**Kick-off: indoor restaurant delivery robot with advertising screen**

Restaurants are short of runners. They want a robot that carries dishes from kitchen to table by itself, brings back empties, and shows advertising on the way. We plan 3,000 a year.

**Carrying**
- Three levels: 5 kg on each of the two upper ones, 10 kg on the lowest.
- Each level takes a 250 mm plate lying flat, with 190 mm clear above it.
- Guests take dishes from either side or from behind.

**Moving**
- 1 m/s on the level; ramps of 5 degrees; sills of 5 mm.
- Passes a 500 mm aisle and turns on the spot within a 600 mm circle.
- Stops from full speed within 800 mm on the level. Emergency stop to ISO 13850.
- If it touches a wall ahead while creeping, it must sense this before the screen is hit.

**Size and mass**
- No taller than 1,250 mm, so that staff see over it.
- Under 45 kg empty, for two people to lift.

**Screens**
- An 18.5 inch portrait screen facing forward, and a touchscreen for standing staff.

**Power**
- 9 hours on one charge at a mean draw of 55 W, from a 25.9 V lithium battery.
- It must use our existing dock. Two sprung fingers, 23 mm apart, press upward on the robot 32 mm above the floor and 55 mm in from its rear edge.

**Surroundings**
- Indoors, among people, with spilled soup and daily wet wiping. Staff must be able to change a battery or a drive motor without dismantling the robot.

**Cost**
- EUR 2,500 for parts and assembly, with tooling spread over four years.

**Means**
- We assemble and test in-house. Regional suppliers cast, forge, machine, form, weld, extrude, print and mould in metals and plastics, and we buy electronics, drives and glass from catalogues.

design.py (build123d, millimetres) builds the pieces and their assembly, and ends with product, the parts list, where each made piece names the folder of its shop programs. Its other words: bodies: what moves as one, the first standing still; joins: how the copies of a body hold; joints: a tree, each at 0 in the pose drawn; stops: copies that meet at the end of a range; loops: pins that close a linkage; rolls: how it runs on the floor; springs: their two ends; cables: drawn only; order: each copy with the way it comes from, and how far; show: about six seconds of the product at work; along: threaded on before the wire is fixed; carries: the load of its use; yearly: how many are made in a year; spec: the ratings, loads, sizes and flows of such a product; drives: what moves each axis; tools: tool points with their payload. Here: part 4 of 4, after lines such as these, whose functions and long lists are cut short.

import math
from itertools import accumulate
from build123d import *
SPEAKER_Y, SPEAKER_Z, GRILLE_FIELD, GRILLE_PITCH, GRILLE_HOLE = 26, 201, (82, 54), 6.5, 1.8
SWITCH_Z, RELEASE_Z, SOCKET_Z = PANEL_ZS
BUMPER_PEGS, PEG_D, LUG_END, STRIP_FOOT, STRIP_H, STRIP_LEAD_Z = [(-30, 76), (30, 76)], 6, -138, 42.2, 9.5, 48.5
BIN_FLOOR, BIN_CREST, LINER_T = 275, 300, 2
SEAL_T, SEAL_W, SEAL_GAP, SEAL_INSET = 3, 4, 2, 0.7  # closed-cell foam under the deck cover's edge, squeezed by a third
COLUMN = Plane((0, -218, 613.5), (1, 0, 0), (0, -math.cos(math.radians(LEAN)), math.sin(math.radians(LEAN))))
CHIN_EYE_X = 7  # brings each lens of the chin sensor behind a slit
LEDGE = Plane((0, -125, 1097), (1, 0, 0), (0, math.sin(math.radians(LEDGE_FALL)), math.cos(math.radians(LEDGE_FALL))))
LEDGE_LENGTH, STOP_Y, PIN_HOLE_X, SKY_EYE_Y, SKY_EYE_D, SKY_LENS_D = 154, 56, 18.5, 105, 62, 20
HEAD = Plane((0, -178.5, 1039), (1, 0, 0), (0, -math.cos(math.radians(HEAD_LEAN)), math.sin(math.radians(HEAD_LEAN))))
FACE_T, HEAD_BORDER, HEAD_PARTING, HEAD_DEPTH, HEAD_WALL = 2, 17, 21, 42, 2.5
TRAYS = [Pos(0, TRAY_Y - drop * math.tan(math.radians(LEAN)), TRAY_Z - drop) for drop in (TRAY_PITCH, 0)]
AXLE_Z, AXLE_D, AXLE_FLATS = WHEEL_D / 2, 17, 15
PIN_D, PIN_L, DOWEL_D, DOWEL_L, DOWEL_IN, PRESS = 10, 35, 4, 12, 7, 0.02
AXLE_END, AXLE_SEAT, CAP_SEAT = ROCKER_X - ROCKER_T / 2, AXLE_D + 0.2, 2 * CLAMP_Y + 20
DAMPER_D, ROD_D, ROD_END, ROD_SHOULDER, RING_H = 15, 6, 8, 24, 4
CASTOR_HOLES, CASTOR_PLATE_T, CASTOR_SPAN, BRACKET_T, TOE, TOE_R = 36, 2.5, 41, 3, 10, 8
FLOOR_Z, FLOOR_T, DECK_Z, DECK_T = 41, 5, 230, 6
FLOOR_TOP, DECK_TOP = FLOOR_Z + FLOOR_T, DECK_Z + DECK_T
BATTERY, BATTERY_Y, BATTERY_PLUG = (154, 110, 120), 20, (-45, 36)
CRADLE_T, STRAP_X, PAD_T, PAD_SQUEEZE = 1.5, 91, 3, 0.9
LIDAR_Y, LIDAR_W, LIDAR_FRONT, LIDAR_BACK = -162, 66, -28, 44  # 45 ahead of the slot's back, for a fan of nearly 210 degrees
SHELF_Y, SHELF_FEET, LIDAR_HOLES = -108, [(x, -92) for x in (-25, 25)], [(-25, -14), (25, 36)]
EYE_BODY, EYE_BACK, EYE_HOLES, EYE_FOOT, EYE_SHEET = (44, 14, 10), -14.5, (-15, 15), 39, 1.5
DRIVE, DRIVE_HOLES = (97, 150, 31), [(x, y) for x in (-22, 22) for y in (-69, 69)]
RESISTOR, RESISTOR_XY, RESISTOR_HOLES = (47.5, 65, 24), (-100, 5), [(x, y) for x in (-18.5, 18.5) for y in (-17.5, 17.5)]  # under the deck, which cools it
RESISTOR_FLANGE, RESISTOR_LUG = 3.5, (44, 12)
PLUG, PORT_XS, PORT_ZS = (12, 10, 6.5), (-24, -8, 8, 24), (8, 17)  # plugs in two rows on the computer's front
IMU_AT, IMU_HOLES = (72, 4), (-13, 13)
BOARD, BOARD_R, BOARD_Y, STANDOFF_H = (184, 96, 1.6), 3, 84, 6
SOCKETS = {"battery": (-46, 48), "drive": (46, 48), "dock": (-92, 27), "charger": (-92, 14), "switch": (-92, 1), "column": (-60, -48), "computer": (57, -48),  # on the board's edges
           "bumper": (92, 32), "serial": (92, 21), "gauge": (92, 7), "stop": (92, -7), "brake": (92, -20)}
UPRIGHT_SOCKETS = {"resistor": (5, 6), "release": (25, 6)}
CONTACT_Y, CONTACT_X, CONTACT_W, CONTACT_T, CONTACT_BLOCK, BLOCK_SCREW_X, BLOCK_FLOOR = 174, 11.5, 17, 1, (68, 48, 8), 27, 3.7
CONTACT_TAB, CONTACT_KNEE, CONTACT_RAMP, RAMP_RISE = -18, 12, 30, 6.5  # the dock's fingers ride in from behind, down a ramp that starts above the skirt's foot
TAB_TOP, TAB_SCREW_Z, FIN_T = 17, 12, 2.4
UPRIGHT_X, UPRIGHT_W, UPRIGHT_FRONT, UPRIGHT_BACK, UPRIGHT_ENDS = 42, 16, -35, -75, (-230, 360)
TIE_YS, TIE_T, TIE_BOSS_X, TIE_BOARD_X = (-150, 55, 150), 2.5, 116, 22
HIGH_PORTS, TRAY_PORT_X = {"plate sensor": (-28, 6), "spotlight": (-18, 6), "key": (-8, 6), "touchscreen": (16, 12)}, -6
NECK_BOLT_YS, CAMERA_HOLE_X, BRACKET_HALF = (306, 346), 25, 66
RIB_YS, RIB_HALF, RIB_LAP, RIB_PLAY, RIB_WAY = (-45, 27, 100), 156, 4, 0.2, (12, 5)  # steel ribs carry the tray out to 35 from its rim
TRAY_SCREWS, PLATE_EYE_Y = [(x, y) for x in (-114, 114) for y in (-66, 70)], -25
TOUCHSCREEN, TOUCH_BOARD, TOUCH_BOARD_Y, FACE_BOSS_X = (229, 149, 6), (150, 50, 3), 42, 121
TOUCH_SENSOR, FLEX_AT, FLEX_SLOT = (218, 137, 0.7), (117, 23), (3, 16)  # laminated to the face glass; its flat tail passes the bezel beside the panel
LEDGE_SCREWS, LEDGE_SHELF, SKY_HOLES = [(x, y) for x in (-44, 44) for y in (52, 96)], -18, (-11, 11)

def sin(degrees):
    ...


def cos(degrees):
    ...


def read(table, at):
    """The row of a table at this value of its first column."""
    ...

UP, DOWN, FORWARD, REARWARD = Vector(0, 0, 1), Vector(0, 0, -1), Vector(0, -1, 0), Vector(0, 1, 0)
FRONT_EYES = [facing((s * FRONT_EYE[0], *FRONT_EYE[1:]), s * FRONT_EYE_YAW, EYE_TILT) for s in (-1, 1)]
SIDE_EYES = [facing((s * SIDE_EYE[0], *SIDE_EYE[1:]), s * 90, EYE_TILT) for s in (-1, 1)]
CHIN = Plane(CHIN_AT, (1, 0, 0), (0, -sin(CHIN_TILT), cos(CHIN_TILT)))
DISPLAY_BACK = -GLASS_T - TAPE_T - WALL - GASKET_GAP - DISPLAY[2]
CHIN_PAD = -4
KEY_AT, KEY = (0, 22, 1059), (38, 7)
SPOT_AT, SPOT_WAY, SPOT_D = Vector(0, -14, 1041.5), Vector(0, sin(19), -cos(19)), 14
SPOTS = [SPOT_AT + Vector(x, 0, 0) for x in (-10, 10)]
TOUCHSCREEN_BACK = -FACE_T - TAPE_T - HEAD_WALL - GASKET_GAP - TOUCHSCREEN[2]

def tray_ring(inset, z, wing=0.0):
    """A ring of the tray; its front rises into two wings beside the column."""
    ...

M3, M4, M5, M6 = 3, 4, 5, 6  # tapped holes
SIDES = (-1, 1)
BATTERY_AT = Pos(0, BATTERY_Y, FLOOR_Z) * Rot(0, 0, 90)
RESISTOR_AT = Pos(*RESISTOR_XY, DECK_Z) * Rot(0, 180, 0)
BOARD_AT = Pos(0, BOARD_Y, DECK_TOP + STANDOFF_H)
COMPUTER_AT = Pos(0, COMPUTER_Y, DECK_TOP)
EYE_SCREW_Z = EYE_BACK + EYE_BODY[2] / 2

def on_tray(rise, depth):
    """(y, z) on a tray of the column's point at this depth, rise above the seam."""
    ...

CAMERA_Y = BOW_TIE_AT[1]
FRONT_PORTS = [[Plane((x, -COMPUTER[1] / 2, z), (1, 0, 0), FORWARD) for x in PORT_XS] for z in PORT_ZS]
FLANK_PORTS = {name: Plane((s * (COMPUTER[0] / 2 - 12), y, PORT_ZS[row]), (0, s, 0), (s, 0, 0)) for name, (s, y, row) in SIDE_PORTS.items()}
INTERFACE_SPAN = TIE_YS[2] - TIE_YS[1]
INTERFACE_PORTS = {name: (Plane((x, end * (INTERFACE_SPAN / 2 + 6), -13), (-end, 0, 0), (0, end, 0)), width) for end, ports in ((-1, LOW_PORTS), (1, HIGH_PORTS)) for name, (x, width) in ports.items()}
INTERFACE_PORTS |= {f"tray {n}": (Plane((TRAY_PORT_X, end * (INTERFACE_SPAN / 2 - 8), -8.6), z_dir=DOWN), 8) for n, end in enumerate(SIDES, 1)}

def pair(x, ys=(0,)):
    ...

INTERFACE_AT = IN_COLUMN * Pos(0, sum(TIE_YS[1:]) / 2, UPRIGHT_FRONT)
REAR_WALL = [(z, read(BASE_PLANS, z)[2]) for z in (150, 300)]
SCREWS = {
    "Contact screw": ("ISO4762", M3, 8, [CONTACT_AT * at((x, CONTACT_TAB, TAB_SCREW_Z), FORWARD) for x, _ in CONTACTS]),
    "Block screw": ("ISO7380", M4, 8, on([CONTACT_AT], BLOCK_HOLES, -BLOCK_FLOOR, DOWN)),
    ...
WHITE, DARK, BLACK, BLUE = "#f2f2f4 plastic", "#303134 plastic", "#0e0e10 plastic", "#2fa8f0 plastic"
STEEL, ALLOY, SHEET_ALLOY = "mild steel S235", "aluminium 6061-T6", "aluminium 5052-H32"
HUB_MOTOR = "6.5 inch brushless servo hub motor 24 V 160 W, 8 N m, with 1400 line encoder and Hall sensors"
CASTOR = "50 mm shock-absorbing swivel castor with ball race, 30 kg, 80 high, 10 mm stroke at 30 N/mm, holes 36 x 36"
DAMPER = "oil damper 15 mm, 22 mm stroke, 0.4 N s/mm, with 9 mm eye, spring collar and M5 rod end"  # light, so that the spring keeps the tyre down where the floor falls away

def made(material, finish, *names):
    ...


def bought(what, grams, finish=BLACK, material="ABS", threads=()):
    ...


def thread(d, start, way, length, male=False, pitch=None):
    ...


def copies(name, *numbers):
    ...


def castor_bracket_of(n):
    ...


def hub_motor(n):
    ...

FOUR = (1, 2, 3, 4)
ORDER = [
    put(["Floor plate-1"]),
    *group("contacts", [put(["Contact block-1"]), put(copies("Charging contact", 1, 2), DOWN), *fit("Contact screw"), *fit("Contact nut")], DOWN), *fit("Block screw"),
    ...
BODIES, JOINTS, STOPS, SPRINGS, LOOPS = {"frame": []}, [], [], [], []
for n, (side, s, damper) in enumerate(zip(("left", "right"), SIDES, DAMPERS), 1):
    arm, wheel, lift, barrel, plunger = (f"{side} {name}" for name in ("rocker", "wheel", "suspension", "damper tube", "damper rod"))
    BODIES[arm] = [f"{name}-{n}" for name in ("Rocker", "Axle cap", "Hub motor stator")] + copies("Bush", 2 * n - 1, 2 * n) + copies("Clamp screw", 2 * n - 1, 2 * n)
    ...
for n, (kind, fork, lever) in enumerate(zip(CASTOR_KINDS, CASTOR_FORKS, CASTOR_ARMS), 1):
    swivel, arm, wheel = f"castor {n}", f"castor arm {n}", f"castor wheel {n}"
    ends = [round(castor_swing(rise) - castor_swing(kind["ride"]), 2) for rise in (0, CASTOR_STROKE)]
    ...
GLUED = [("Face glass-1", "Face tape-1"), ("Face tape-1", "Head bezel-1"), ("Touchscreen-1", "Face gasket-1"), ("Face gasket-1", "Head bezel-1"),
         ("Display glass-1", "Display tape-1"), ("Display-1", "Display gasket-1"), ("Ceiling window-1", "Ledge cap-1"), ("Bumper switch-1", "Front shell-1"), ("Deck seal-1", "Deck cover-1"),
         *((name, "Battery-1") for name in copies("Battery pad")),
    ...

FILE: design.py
def cable(d, *corners, start="frame"):
    """Straight runs from corner to corner, joined by bends of a little over three diameters."""
    points = [Vector(c) for c in corners]
    ways = [(b - a).normalized() for a, b in zip(points, points[1:])]
    marks = [(points[0], ways[0])]
    for p, a, b in zip(points[1:], ways, ways[1:]):
        reach = 3.3 * d * math.tan(math.radians(a.get_angle(b) / 2))
        marks += [(p - a * reach, a), (p + b * reach, b)]
    marks.append((points[-1], ways[-1]))
    return {"d": d, "finish": "black rubber", "through": [[start if k < 3 else "frame", [round(v, 2) for v in p], [round(v, 3) for v in way]] for k, (p, way) in enumerate(marks)]}


def col(x, y, depth):
    return COLUMN.from_local_coords((x, y, depth))


def plug(name, lead=16):
    """A socket on the power board, and a point straight out from it."""
    x, y = SOCKETS[name]
    mouth = (BOARD_AT * Pos(x, y, BOARD[2] + 4.4)).position
    return mouth, mouth + Vector(x // (BOARD[0] / 2) if abs(x) == BOARD[0] / 2 else 0, y // (BOARD[1] / 2) if abs(y) == BOARD[1] / 2 else 0) * lead


def upright_plug(name, aside=0):
    """A socket that stands on the power board, and a point straight above it."""
    x, y = UPRIGHT_SOCKETS[name]
    return [(BOARD_AT * Pos(x + aside, y, z)).position for z in (12, 25.5)]


def panel_back(z, depth, x=0, rise=0, reach=10):
    """A terminal behind the rear panel, and a point straight ahead of it."""
    return [Vector(x, read(REAR_WALL, z)[0] - depth - out, z + rise) for out in (0, reach)]


def lead(place, mouth, reach):
    """The back of a computer's plug, and a point straight out from it."""
    return tuple((place * Pos(mouth.from_local_coords((0, 0, PLUG[1] + z)))).position for z in (0, reach))


def nav(port, reach=14):
    """port: a name on the navigation computer's flanks, or (row, place) on its front."""
    return lead(COMPUTER_AT, FLANK_PORTS[port] if port in FLANK_PORTS else FRONT_PORTS[port[0]][port[1]], reach)


def interface(port, reach):
    return lead(INTERFACE_AT, INTERFACE_PORTS[port][0], reach)


def tray_cables(n):
    on_it = lambda *p: (TRAYS[n - 1] * Pos(*p)).position
    strip, inside = tray_ring(4.5, -2.3), tray_ring(13.5, -7)
    root = on_it(TRAY_PORT_X, *on_tray(-10, UPRIGHT_BACK + 7))  # the lead bends clear of the carrier's cut edge
    jumpers = [cable(2.5, *(on_it(s * p.X, p.Y, p.Z) for p in (strip[24], inside[24], inside[22], inside[20], inside[18], strip[18]))) for s in SIDES]
    return [cable(3, *interface(f"tray {n}", 14), root, on_it(0, -60, -13.5), on_it(0, PLATE_EYE_Y - SPOT_D / 2, -13.5)),
            cable(2.5, on_it(0, PLATE_EYE_Y + SPOT_D / 2, -13.5), on_it(0, 140, -13.5), on_it(0, 176, -10.5), on_it(*strip[-1])), *jumpers]


def in_face(*points):
    return [HEAD.from_local_coords(p) for p in points]


LENS_SIDE, DRIVE_END, DRIVE_Z = Vector(0, -cos(19), -sin(19)), DRIVE[1] / 2 - 13, DECK_Z - 18
PACK_PLUG, GAUGE_PLUG = ((BATTERY_AT * Pos(BATTERY_PLUG[0] + 8, s * BATTERY_PLUG[1], CRADLE_T + BATTERY[2] + 6)).position for s in (1, -1))
RESISTOR_Z = DECK_Z - RESISTOR_LUG[1]
RESISTOR_ENDS = [(RESISTOR_AT * Pos(0, s * RESISTOR_LUG[0], RESISTOR_LUG[1])).position for s in SIDES]
SENSOR_Z, TOUCH_BOARD_Z = -FACE_T - TOUCH_SENSOR[2] / 2, TOUCHSCREEN_BACK - TOUCH_BOARD[2] / 2
# Supply rails
#   25.9 V  battery (21 to 29.4 V, own protection), 25 A fuse on the power board; charged at 4 A from dock or socket, each through a diode
#   drives  25.9 V, 16 A at peak, through two relays in series. The second closes first, and charges the drive's capacitors through 22 ohm across the first
#   12 V    two 3 A converters behind the power switch and a 5 A fuse: navigation computer and lidar (1.1 A); interface computer, screens and tray lights (2.1 A)
#   5 V     a third, 1.3 A and 2.7 A with both speakers at full power: the board's controller, USB hub (depth sensors, cameras, IMU), plate sensors, spotlight, amplifier
# Hub motors with encoders and Hall sensors: servo drive, a cable through each axle. The drive takes its orders from the navigation computer.
# Stop button: one contact opens the drive's quick-stop input, and it brakes at 0.75 m/s2: 1.33 s and 670 mm from 1 m/s. The other cuts both relays' coils, whose capacitors hold them for 1.7 s more.
# Where the IMU finds a slope, speed and braking are both halved, so that the tyres hold and the stop takes no longer.
# Creeping is held to 0.05 m/s, from which the robot brakes within 2 mm.
# Once the second relay has dropped (stop, watchdog, power switch, flat pack) it lays the 1 ohm brake resistor across the drive's supply, and the motors brake as generators: 74 W at 1 m/s.
# Release switch: one pole takes the resistor off, so that the robot can be wheeled away. The other lies in line with the stop button, so that it cannot drive with its brake released.
# The board's controller reads the drive's supply to prove both relays at each start, and the dock's and the socket's voltage, so that the robot stays put on charge.
# Battery gauge (charge, current, temperature) and bumper strip: inputs of the power board. Lidar, depth sensors, cameras, IMU: navigation computer.
# Screens, speakers, confirm key, spotlight, plate sensors and tray lights: interface computer, fed by the column loom. Touch panel: a flat tail to its screen's board.
CABLES = [
    # The pack's leads lie along its top, and their loops let it come out before it is unplugged.
    cable(7, PACK_PLUG, PACK_PLUG + REARWARD * 130, (-38, 113, 100), (-46, 162, 100), *plug("battery", 30)[::-1]),
    cable(2.5, GAUGE_PLUG, GAUGE_PLUG + REARWARD * 130, (38, 113, 95), (56, 158, 95), (56, 158, 267), (102, 130, 267), (102, 91, 267), *plug("gauge", 10)[::-1]),
    cable(7, *plug("drive", 26), (38, 158, 184), (22, 114, DRIVE_Z), (22, BATTERY_Y + DRIVE_END, DRIVE_Z)),
    cable(2.5, *plug("brake", 10), (102, 64, 266), (86, 90, 262), (80, 140, 262), (26, 162, 262), (12, 162, DRIVE_Z), (0, 120, DRIVE_Z), (0, BATTERY_Y + DRIVE_END, DRIVE_Z)),

    *(cable(6.5, (s * AXLE_END, 0, AXLE_Z), (s * 68, 0, AXLE_Z), (s * 67, -6, 122), (s * 68, -22, 165), (s * 71, BATTERY_Y, DRIVE_Z), (s * DRIVE[0] / 2, BATTERY_Y, DRIVE_Z), start=f"{side} rocker")
      for side, s in zip(("left", "right"), SIDES)),
    *(cable(2.5, (s * CONTACT_X, CONTACT_Y + CONTACT_TAB - 1.3, FLOOR_Z + TAB_SCREW_Z + 3), (s * CONTACT_X, CONTACT_Y + CONTACT_TAB - 1.3, 80), (-30 + 2 * s, 174, 150), (-31 + 2 * s, 172, 257 + 1.3 * s), (-102, 138, 257 + 1.3 * s), *(p + UP * 1.3 * s for p in plug("dock", 10)[::-1])) for s in SIDES),
    cable(3.5, *panel_back(SOCKET_Z, 18, reach=16), (-16, 178, 196), (-17, 172, 263), (-107, 136, 263), *plug("charger", 15)[::-1]),
    cable(3, *panel_back(SWITCH_Z, 26), (-4, 164, 268), (-112, 126, 268), *plug("switch", 19)[::-1]),
    # The brake's loop: board, release switch, resistor and back. Then the release switch's second pole.
    cable(2.5, *upright_plug("resistor", -2), (3, 155, 267.5), (4, 169, 222), *panel_back(RELEASE_Z, 30, 3, 3)[::-1]),
    cable(2.5, *panel_back(RELEASE_Z, 30, -3, 3), (-22, 150, 205), (-82, 114, RESISTOR_Z), (-82, 66, RESISTOR_Z), (RESISTOR_XY[0], 60, RESISTOR_Z), RESISTOR_ENDS[1]),
    cable(2.5, RESISTOR_ENDS[0], RESISTOR_ENDS[0] + FORWARD * 10, (-73, -50, 225), (-73, 110, 225), (-12, 152, 225), (-6, 150, 262), (10, 140, 264), (10, 110, 267.5), *upright_plug("resistor", 2)[::-1]),
    cable(2.5, *upright_plug("release"), (20, 170, 267.5), (16, 169, 196), *panel_back(RELEASE_Z, 30, 0, -3)[::-1]),
    cable(4, *plug("computer", 20), *nav("power")[::-1]),
    cable(3, *plug("serial", 15), (107, 40, 248), (90, -20, 253), *nav("serial", 25)[::-1]),
    cable(2.5, (IMU_AT[0] - 10, IMU_AT[1], DECK_TOP + PORT_ZS[0]), nav("imu")[0]),
    cable(4, *nav((0, 0)), (-24, -104, DRIVE_Z), (-24, BATTERY_Y - DRIVE_END, DRIVE_Z)),
    cable(4, *nav((0, 2)), (8, -104, 140), (8, LIDAR_Y + LIDAR_BACK, 140)),
    *(cable(3, *nav((0, k), 11), (PORT_XS[k], -99, 160), (s * 50, -112, 134), eye.from_local_coords((0, 0, -32)), eye.from_local_coords((0, 0, EYE_BACK))) for s, k, eye in zip(SIDES, (1, 3), FRONT_EYES)),
    *(cable(3, *nav(f"{side} eye", 30), eye.from_local_coords((0, 0, -35)), eye.from_local_coords((0, 0, EYE_BACK))) for side, eye in zip(("left", "right"), SIDE_EYES)),
    cable(2.5, *plug("bumper", 19), (111, 35, 256), (46, -5, 262), (45, -74, 262), (0, -96, 262), (0, -96, 190), (50, -97, 100), (48, -125, 100), (0, -160, 90), (0, -185, STRIP_LEAD_Z), (0, -212.3, STRIP_LEAD_Z)),
    *(cable(2.5, (s * 170, SPEAKER_Y - 24, 215), (s * 168, -40, 215), (s * 110, -64, 215), (s * 62, -64, 215), (s * 40, -109, 215), (s * 16, -109, 215), (s * 16, -109, 244), (s * 30, -165, 246), (s * 28, -169, 372),
            col(s * 28, -180, -48), interface(f"{side} speaker", 0)[0]) for side, s in zip(("left", "right"), SIDES)),
    cable(7, *plug("column", 12), (-42, -10, 263), (-42, -86, 263), (-15, -140, 264), col(-15, -250, -56), *interface("loom", 60)[::-1]),
    cable(4, *nav((1, 0), 20), (-20, -158, 253), col(-4, -240, -60), *interface("link", 100)[::-1]),
    # The leads of the display, the head's screen and the chin sensor have loops, so that their housings are plugged in 150 out from their places.
    cable(4, *interface("display", 145), col(30, -106, DISPLAY_BACK - 4), col(30, -45, DISPLAY_BACK - 4)),
    cable(4, *interface("touchscreen", 30), col(14, 290, -64), *in_face((0, -8, -68), (0, 0, -27), (-90, -40, -27), (-90, TOUCH_BOARD_Y, -27), (-40, TOUCH_BOARD_Y, TOUCHSCREEN_BACK - TOUCH_BOARD[2]))),
    cable(3.5, *nav((1, 2), 53), col(6, -250, -69), col(6, 190, -69), col(27, 262, -69), col(27, 262, -43), col(27, 185, -43), col(0, 185, -43), col(4, 262, -52), col(CHIN_EYE_X, 286, -64),
          *(col(*CHIN.from_local_coords((CHIN_EYE_X, 0, z))) for z in (-36, CHIN_PAD - EYE_BODY[2]))),
    cable(0.3, *in_face((TOUCH_SENSOR[0] / 2, FLEX_AT[1], SENSOR_Z), (*FLEX_AT, SENSOR_Z), (*FLEX_AT, TOUCH_BOARD_Z), (TOUCH_BOARD[0] / 2, FLEX_AT[1], TOUCH_BOARD_Z))),
    cable(3.5, *nav((1, 1), 56), col(1, -250, -64.5), col(0, CAMERA_Y, -64), col(0, CAMERA_Y, UPRIGHT_FRONT + BRACKET_T)),
    cable(3.5, *nav((1, 3), 48), col(12, -250, -72.5), col(11, 350, -72.5), (0, -85, 1022), *(LEDGE.from_local_coords((0, SKY_EYE_Y, z)) for z in (-32, LEDGE_SHELF))),
    cable(3, *plug("stop", 11), (103, 40, 248), (40, 10, 267), (40, -86, 267), (22, -124, 263), col(18, -250, -72.5), col(18, 350, -72.5), (12, -92, 1030), *(LEDGE.from_local_coords((0, STOP_Y, z)) for z in (-48, -30))),
    *(cable(2.5, *interface(name, 25), col(HIGH_PORTS[name][0], 365, -70), spot - SPOT_WAY * 5.5 + LENS_SIDE * 80, spot - SPOT_WAY * 5.5 + LENS_SIDE * SPOT_D / 2) for name, spot in zip(("plate sensor", "spotlight"), SPOTS)),
    cable(2.5, *interface("key", 25), col(-5, 365, -66), (-5.5, -95, 1034), (-5.5, -40, 1055), (-5.5, 0, 1055), (-5.5, 15, KEY_AT[2])),
    *tray_cables(1), *tray_cables(2),
]

product = {
    "name": "Restaurant delivery robot with advertising screen",
    "yearly": 3000,
    "pieces": {
        **made("ABS", WHITE, "Front shell", "Waist cover", "Rear shell", "Screen surround", "Back shell", "Ledge cap", "Head bezel", "Head back", "Tray underside", "Chin insert"),
        **made("ABS", DARK, "Deck cover", "Deck liner", "Skirt", "Spine cover", "Lower spine cover", "Neck cover", "Tray top"),
        **made("TPU", DARK, "Bumper"), **made("silicone", DARK, "Tray pad"), **made("foam", BLACK, "Battery pad"), **made("PA6", BLACK, "Contact block"),
        **made("foam", BLACK, "Display tape", "Display gasket", "Face tape", "Face gasket"),  # with adhesive on both faces
        **made("PC", BLUE, "Side light", "Rear light"),  # milky, and blue by their LEDs
        **made("acrylic", BLACK, "Sensor window", "Wing window", "Knot window", "Ceiling window"),  # a black grade that passes infrared
        **made(STEEL, "black paint", "Floor plate", "Battery hatch", "Castor bracket", "Rear castor bracket"), **made("steel DC01", "zinc steel", "Sensor bracket", "Cover angle"),
        **made(STEEL, "zinc steel", "Battery cradle", "Battery strap", "Lidar shelf", "Left gusset", "Right gusset", "Head bracket", "Cross tie", "Display bar", "Touchscreen bar", "Axle cap"),
        **made(ALLOY, "aluminium", "Post", "Pivot post", "Rocker"), **made(SHEET_ALLOY, "aluminium", "Deck plate"), **made("aluminium 6063-T6", "aluminium", "Upright"),
        **made("structural steel S355", "zinc steel", "Tray carrier", "Tray rib"), **made("stainless steel 304", "steel", "Damper sleeve"),
        **made("spring steel", "zinc steel", "Spring"), **made("brass C260", "nickel", "Charging contact"), **made("FR4", "green", "Power board"),
        "Hub motor stator": bought(HUB_MOTOR, 1300, "steel", STEEL), "Hub motor rotor": bought(HUB_MOTOR, 1170, "aluminium", ALLOY),
        "Hub bearing": bought(HUB_MOTOR, 40, "steel", "bearing steel 100Cr6"), "Tyre": bought(HUB_MOTOR, 450, "black rubber", "TPU"),
        "Castor plate": bought(CASTOR, 90, "zinc steel", STEEL), "Castor fork": bought(CASTOR, 130, "black paint", STEEL), "Castor arm": bought(CASTOR, 50, "black paint", STEEL),
        "Castor spring": bought(CASTOR, 3, "black rubber", "TPU"), "Castor wheel": bought(CASTOR, 40, BLACK, "TPU"),
        "Damper tube": bought(DAMPER, 70, "black paint", STEEL), "Damper rod": bought(DAMPER, 13, "chrome", STEEL, [thread(M5, (0, 0, ROD_SHOULDER), DOWN, ROD_END, True)]),
        "Damper eye": bought("damper eye 9 mm, tapped M5, with spring seat", 25, "zinc steel", STEEL, [thread(M5, (0, 0, ROD_SHOULDER), DOWN, ROD_END + 2)]),
        "Bush": bought("flanged plain bearing 10 x 12 x 9, steel-backed PTFE", 3, "steel", STEEL),
        "Grommet": bought("oval rubber grommet for a 68 x 26 hole", 4, "black rubber", "rubber"),
        "Bin prop": bought("rubber buffer 15 x 36 with M4 stud", 10, "black rubber", "rubber", [thread(M4, (0, 0, 0), DOWN, FLOOR_T, True)]),
        "Droop buffer": bought("rubber buffer 15 x 20 with M4 stud", 6, "black rubber", "rubber", [thread(M4, (0, 0, 0), DOWN, FLOOR_T, True)]),
        "Bump buffer": bought("rubber bump ring 6 x 14 x 4", 1, "black rubber", "rubber"),
        "Deck seal": bought(f"self-adhesive closed-cell EPDM foam strip {SEAL_W} x {SEAL_T}", 3, "black rubber", "foam"),
        "Well plug": bought("tapered silicone plug for an 11 mm hole", 1, "black rubber", "silicone"),
        "Battery": bought("lithium-ion battery pack 25.9 V 28 Ah with protection board, thermistor and SMBus gauge", 3650),
        "Servo drive": bought("two-channel brushless servo drive 24 V, 2 x 15 A, 30 A peak, with quick-stop input", 430, "black paint", ALLOY),
        "Brake resistor": bought("aluminium-housed wirewound resistor 1 ohm 100 W", 115, "aluminium", ALLOY),
        "Navigation computer": bought("fanless navigation computer 12 V 10 W with USB hub and Wi-Fi", 280, "aluminium", ALLOY),
        "Interface computer": bought("Android display computer 12 V 5 W with audio amplifier", 90, "green", "FR4", [thread(M3, (x, y, 0), DOWN, 7) for x, y in pair(TIE_BOARD_X, [t * INTERFACE_SPAN / 2 for t in SIDES])]),
        "IMU": bought("six-axis IMU module 5 V", 12),
        "Lidar": bought("2D lidar 25 m, 12 V 2.5 W", 260, threads=[thread(M3, (*p, 0), UP, 7) for p in LIDAR_HOLES]),
        "Depth sensor": bought("stereo depth sensor, USB 5 V 0.7 W", 20, threads=[thread(M3, (x, -EYE_BODY[1] / 2, EYE_SCREW_Z), REARWARD, 8) for x in EYE_HOLES]),
        "Front camera": bought("three-lens camera bar, USB 5 V 1 W", 30, threads=[thread(M3, (*p, 0), UP, 6) for p in pair(CAMERA_HOLE_X)]),
        "Ceiling camera": bought("positioning camera, USB 5 V 0.8 W", 18, threads=[thread(M3, (x, 0, 0), UP, 7) for x in SKY_HOLES]),
        "Plate sensor": bought("plate detection sensor 5 V 0.1 W", 3), "Spotlight": bought("LED spotlight module 5 V 0.5 W", 3, "clear", "PC"),
        "Speaker": bought("boxed loudspeaker 4 ohm 3 W", 75, threads=[thread(M4, (0, 0, 0), UP, 8)]),
        "Display": bought("18.5 inch LCD 1080 x 1920 with driver board, 12 V 14 W", 1500, "steel", STEEL), "Display glass": bought("printed cover glass 278 x 486 x 3", 960, BLACK, "glass"),
        "Touchscreen": bought("10.1 inch LCD 1280 x 800 with video and touch controller board, 12 V 3 W", 270, "steel", STEEL),
        "Face glass": bought("10.1 inch projected-capacitive touch panel on a printed cover glass 260 x 169 x 2, with flat tail", 260, BLACK, "glass"),
        "Stop button": bought("latching emergency stop button 16 mm, two normally closed contacts", 22, "#d8201c plastic", threads=[thread(16, (0, 0, 0), DOWN, 12, True, 1)]),
        "Power switch": bought("latching power switch 16 mm, IP65, 36 V 5 A", 16, "steel", "stainless steel 304", [thread(16, (0, 0, 0), DOWN, 12, True, 1)]),
        "Release switch": bought("latching two-pole switch 16 mm, IP65, 36 V 10 A", 20, "steel", "stainless steel 304", [thread(16, (0, 0, 0), DOWN, 12, True, 1)]),
        "Charging socket": bought("charging socket 16 mm, 36 V 7 A", 14, "nickel", "brass C360", [thread(16, (0, 0, 0), DOWN, 12, True, 1)]),
        "Panel nut": bought("panel nut M16 x 1", 3, "nickel", "brass C360", [thread(16, (0, 0, 0), UP, 3, pitch=1)]),
        "Confirm key": bought("push key module", 4, "#8d9096 plastic"), "Bumper switch": bought("pressure-sensitive strip switch, closes within 3 mm", 30, "black rubber", "rubber"),
        "Side LED strip": bought("blue LED strip 12 V 0.5 W", 3, WHITE, "PET"), "Rear LED strip": bought("blue LED strip 12 V 0.5 W", 3, WHITE, "PET"),
        "Pivot pin": {"bought": f"ISO2338 {PIN_D}x{PIN_L}"}, "Dowel": {"bought": f"ISO2338 {DOWEL_D}x{DOWEL_L}"}, "Standoff": {"bought": "STANDOFF M3x12"},
        "Castor nut": {"bought": "CLINCH M5"}, "Bracket nut": {"bought": "CLINCH M4"}, "Contact nut": {"bought": "ISO4032 M3"},
        **{name: {"bought": f"{standard} {'M' * standard.startswith('ISO')}{d}x{length}"} for name, (standard, d, length, _) in SCREWS.items()},
    },
    "bodies": BODIES,
    "joins": [[*join, "glue"] for join in GLUED] + [[name, "Deck plate-1", "press"] for name in copies("Standoff") + ["Grommet-1"]]
             + [[name, castor_bracket_of(k // 4 + 1), "press"] for k, name in enumerate(copies("Castor nut"))] + [[name, "Head bracket-1", "press"] for name in copies("Bracket nut")]
             + [[name, f"Rocker-{k // 2 + 1}", "press"] for k, name in enumerate(copies("Bush"))] + [[name, post, "press"] for name, post in zip(copies("Dowel"), copies("Pivot post", 1, 1, 2, 2) + copies("Post", 1, 2))]
             + [[f"Tray rib-{k + 1}", f"Tray carrier-{k // len(RIB_YS) + 1}", "weld"] for k in range(len(TRAYS) * len(RIB_YS))]
             + [[f"Pivot pin-{n}", f"Pivot post-{n}", "press"] for n in (1, 2)] + [[name, "Deck cover-1", "press"] for name in copies("Well plug")]
             + [[f"Tray pad-{n}", f"Tray top-{n}", "rests"] for n in (1, 2)] + [["Deck liner-1", "Deck cover-1", "rests"]],
    "joints": JOINTS,
    "stops": STOPS,
    "springs": SPRINGS,
    "loops": LOOPS,
    "rolls": {"along": [0, -1, 0], "wheels": [["left wheel", "Tyre-1"], ["right wheel", "Tyre-2"], *([f"castor wheel {n}", f"Castor wheel-{n}"] for n in FOUR)]},
    "drives": [{"joint": f"{side} wheel", "by": hub_motor(n)[:2], "rated": 8, "peak": 15, "speed": 700} for n, side in enumerate(("left", "right"), 1)],
    "tools": [{"on": f"Tray pad-{n}", "at": [0, tray.position.Y + 35, tray.position.Z], "payload_kg": 5} for n, tray in enumerate(TRAYS, 1)]
             + [{"on": "Deck liner-1", "at": [0, 25, BIN_FLOOR + LINER_T], "payload_kg": 10}],
    "carries": [{"on": ["Tray pad-1"], "newtons": 49}, {"on": ["Tray pad-2"], "newtons": 49}, {"on": ["Deck liner-1"], "newtons": 98}],
    "cables": CABLES,
    "order": ORDER,
    "show": [*({"move": {"roll": roll, "left suspension": lift, "right suspension": lift}, "seconds": seconds, "steady": True} for roll, lift, seconds in ((240, 0, 0.8), (300, 5, 0.2), (360, 0, 0.2), (600, 0, 0.8))),
             {"light": True, "seconds": 0.8},
             {"move": {f"castor {n}": 180 for n in FOUR}, "seconds": 0.7}, {"move": {"roll": 0}, "seconds": 2}],
    "spec": {"size": [384, 463, 1123], "grams": 38000, "volts": 25.9, "watts": 55, "run_hours": 9},
}
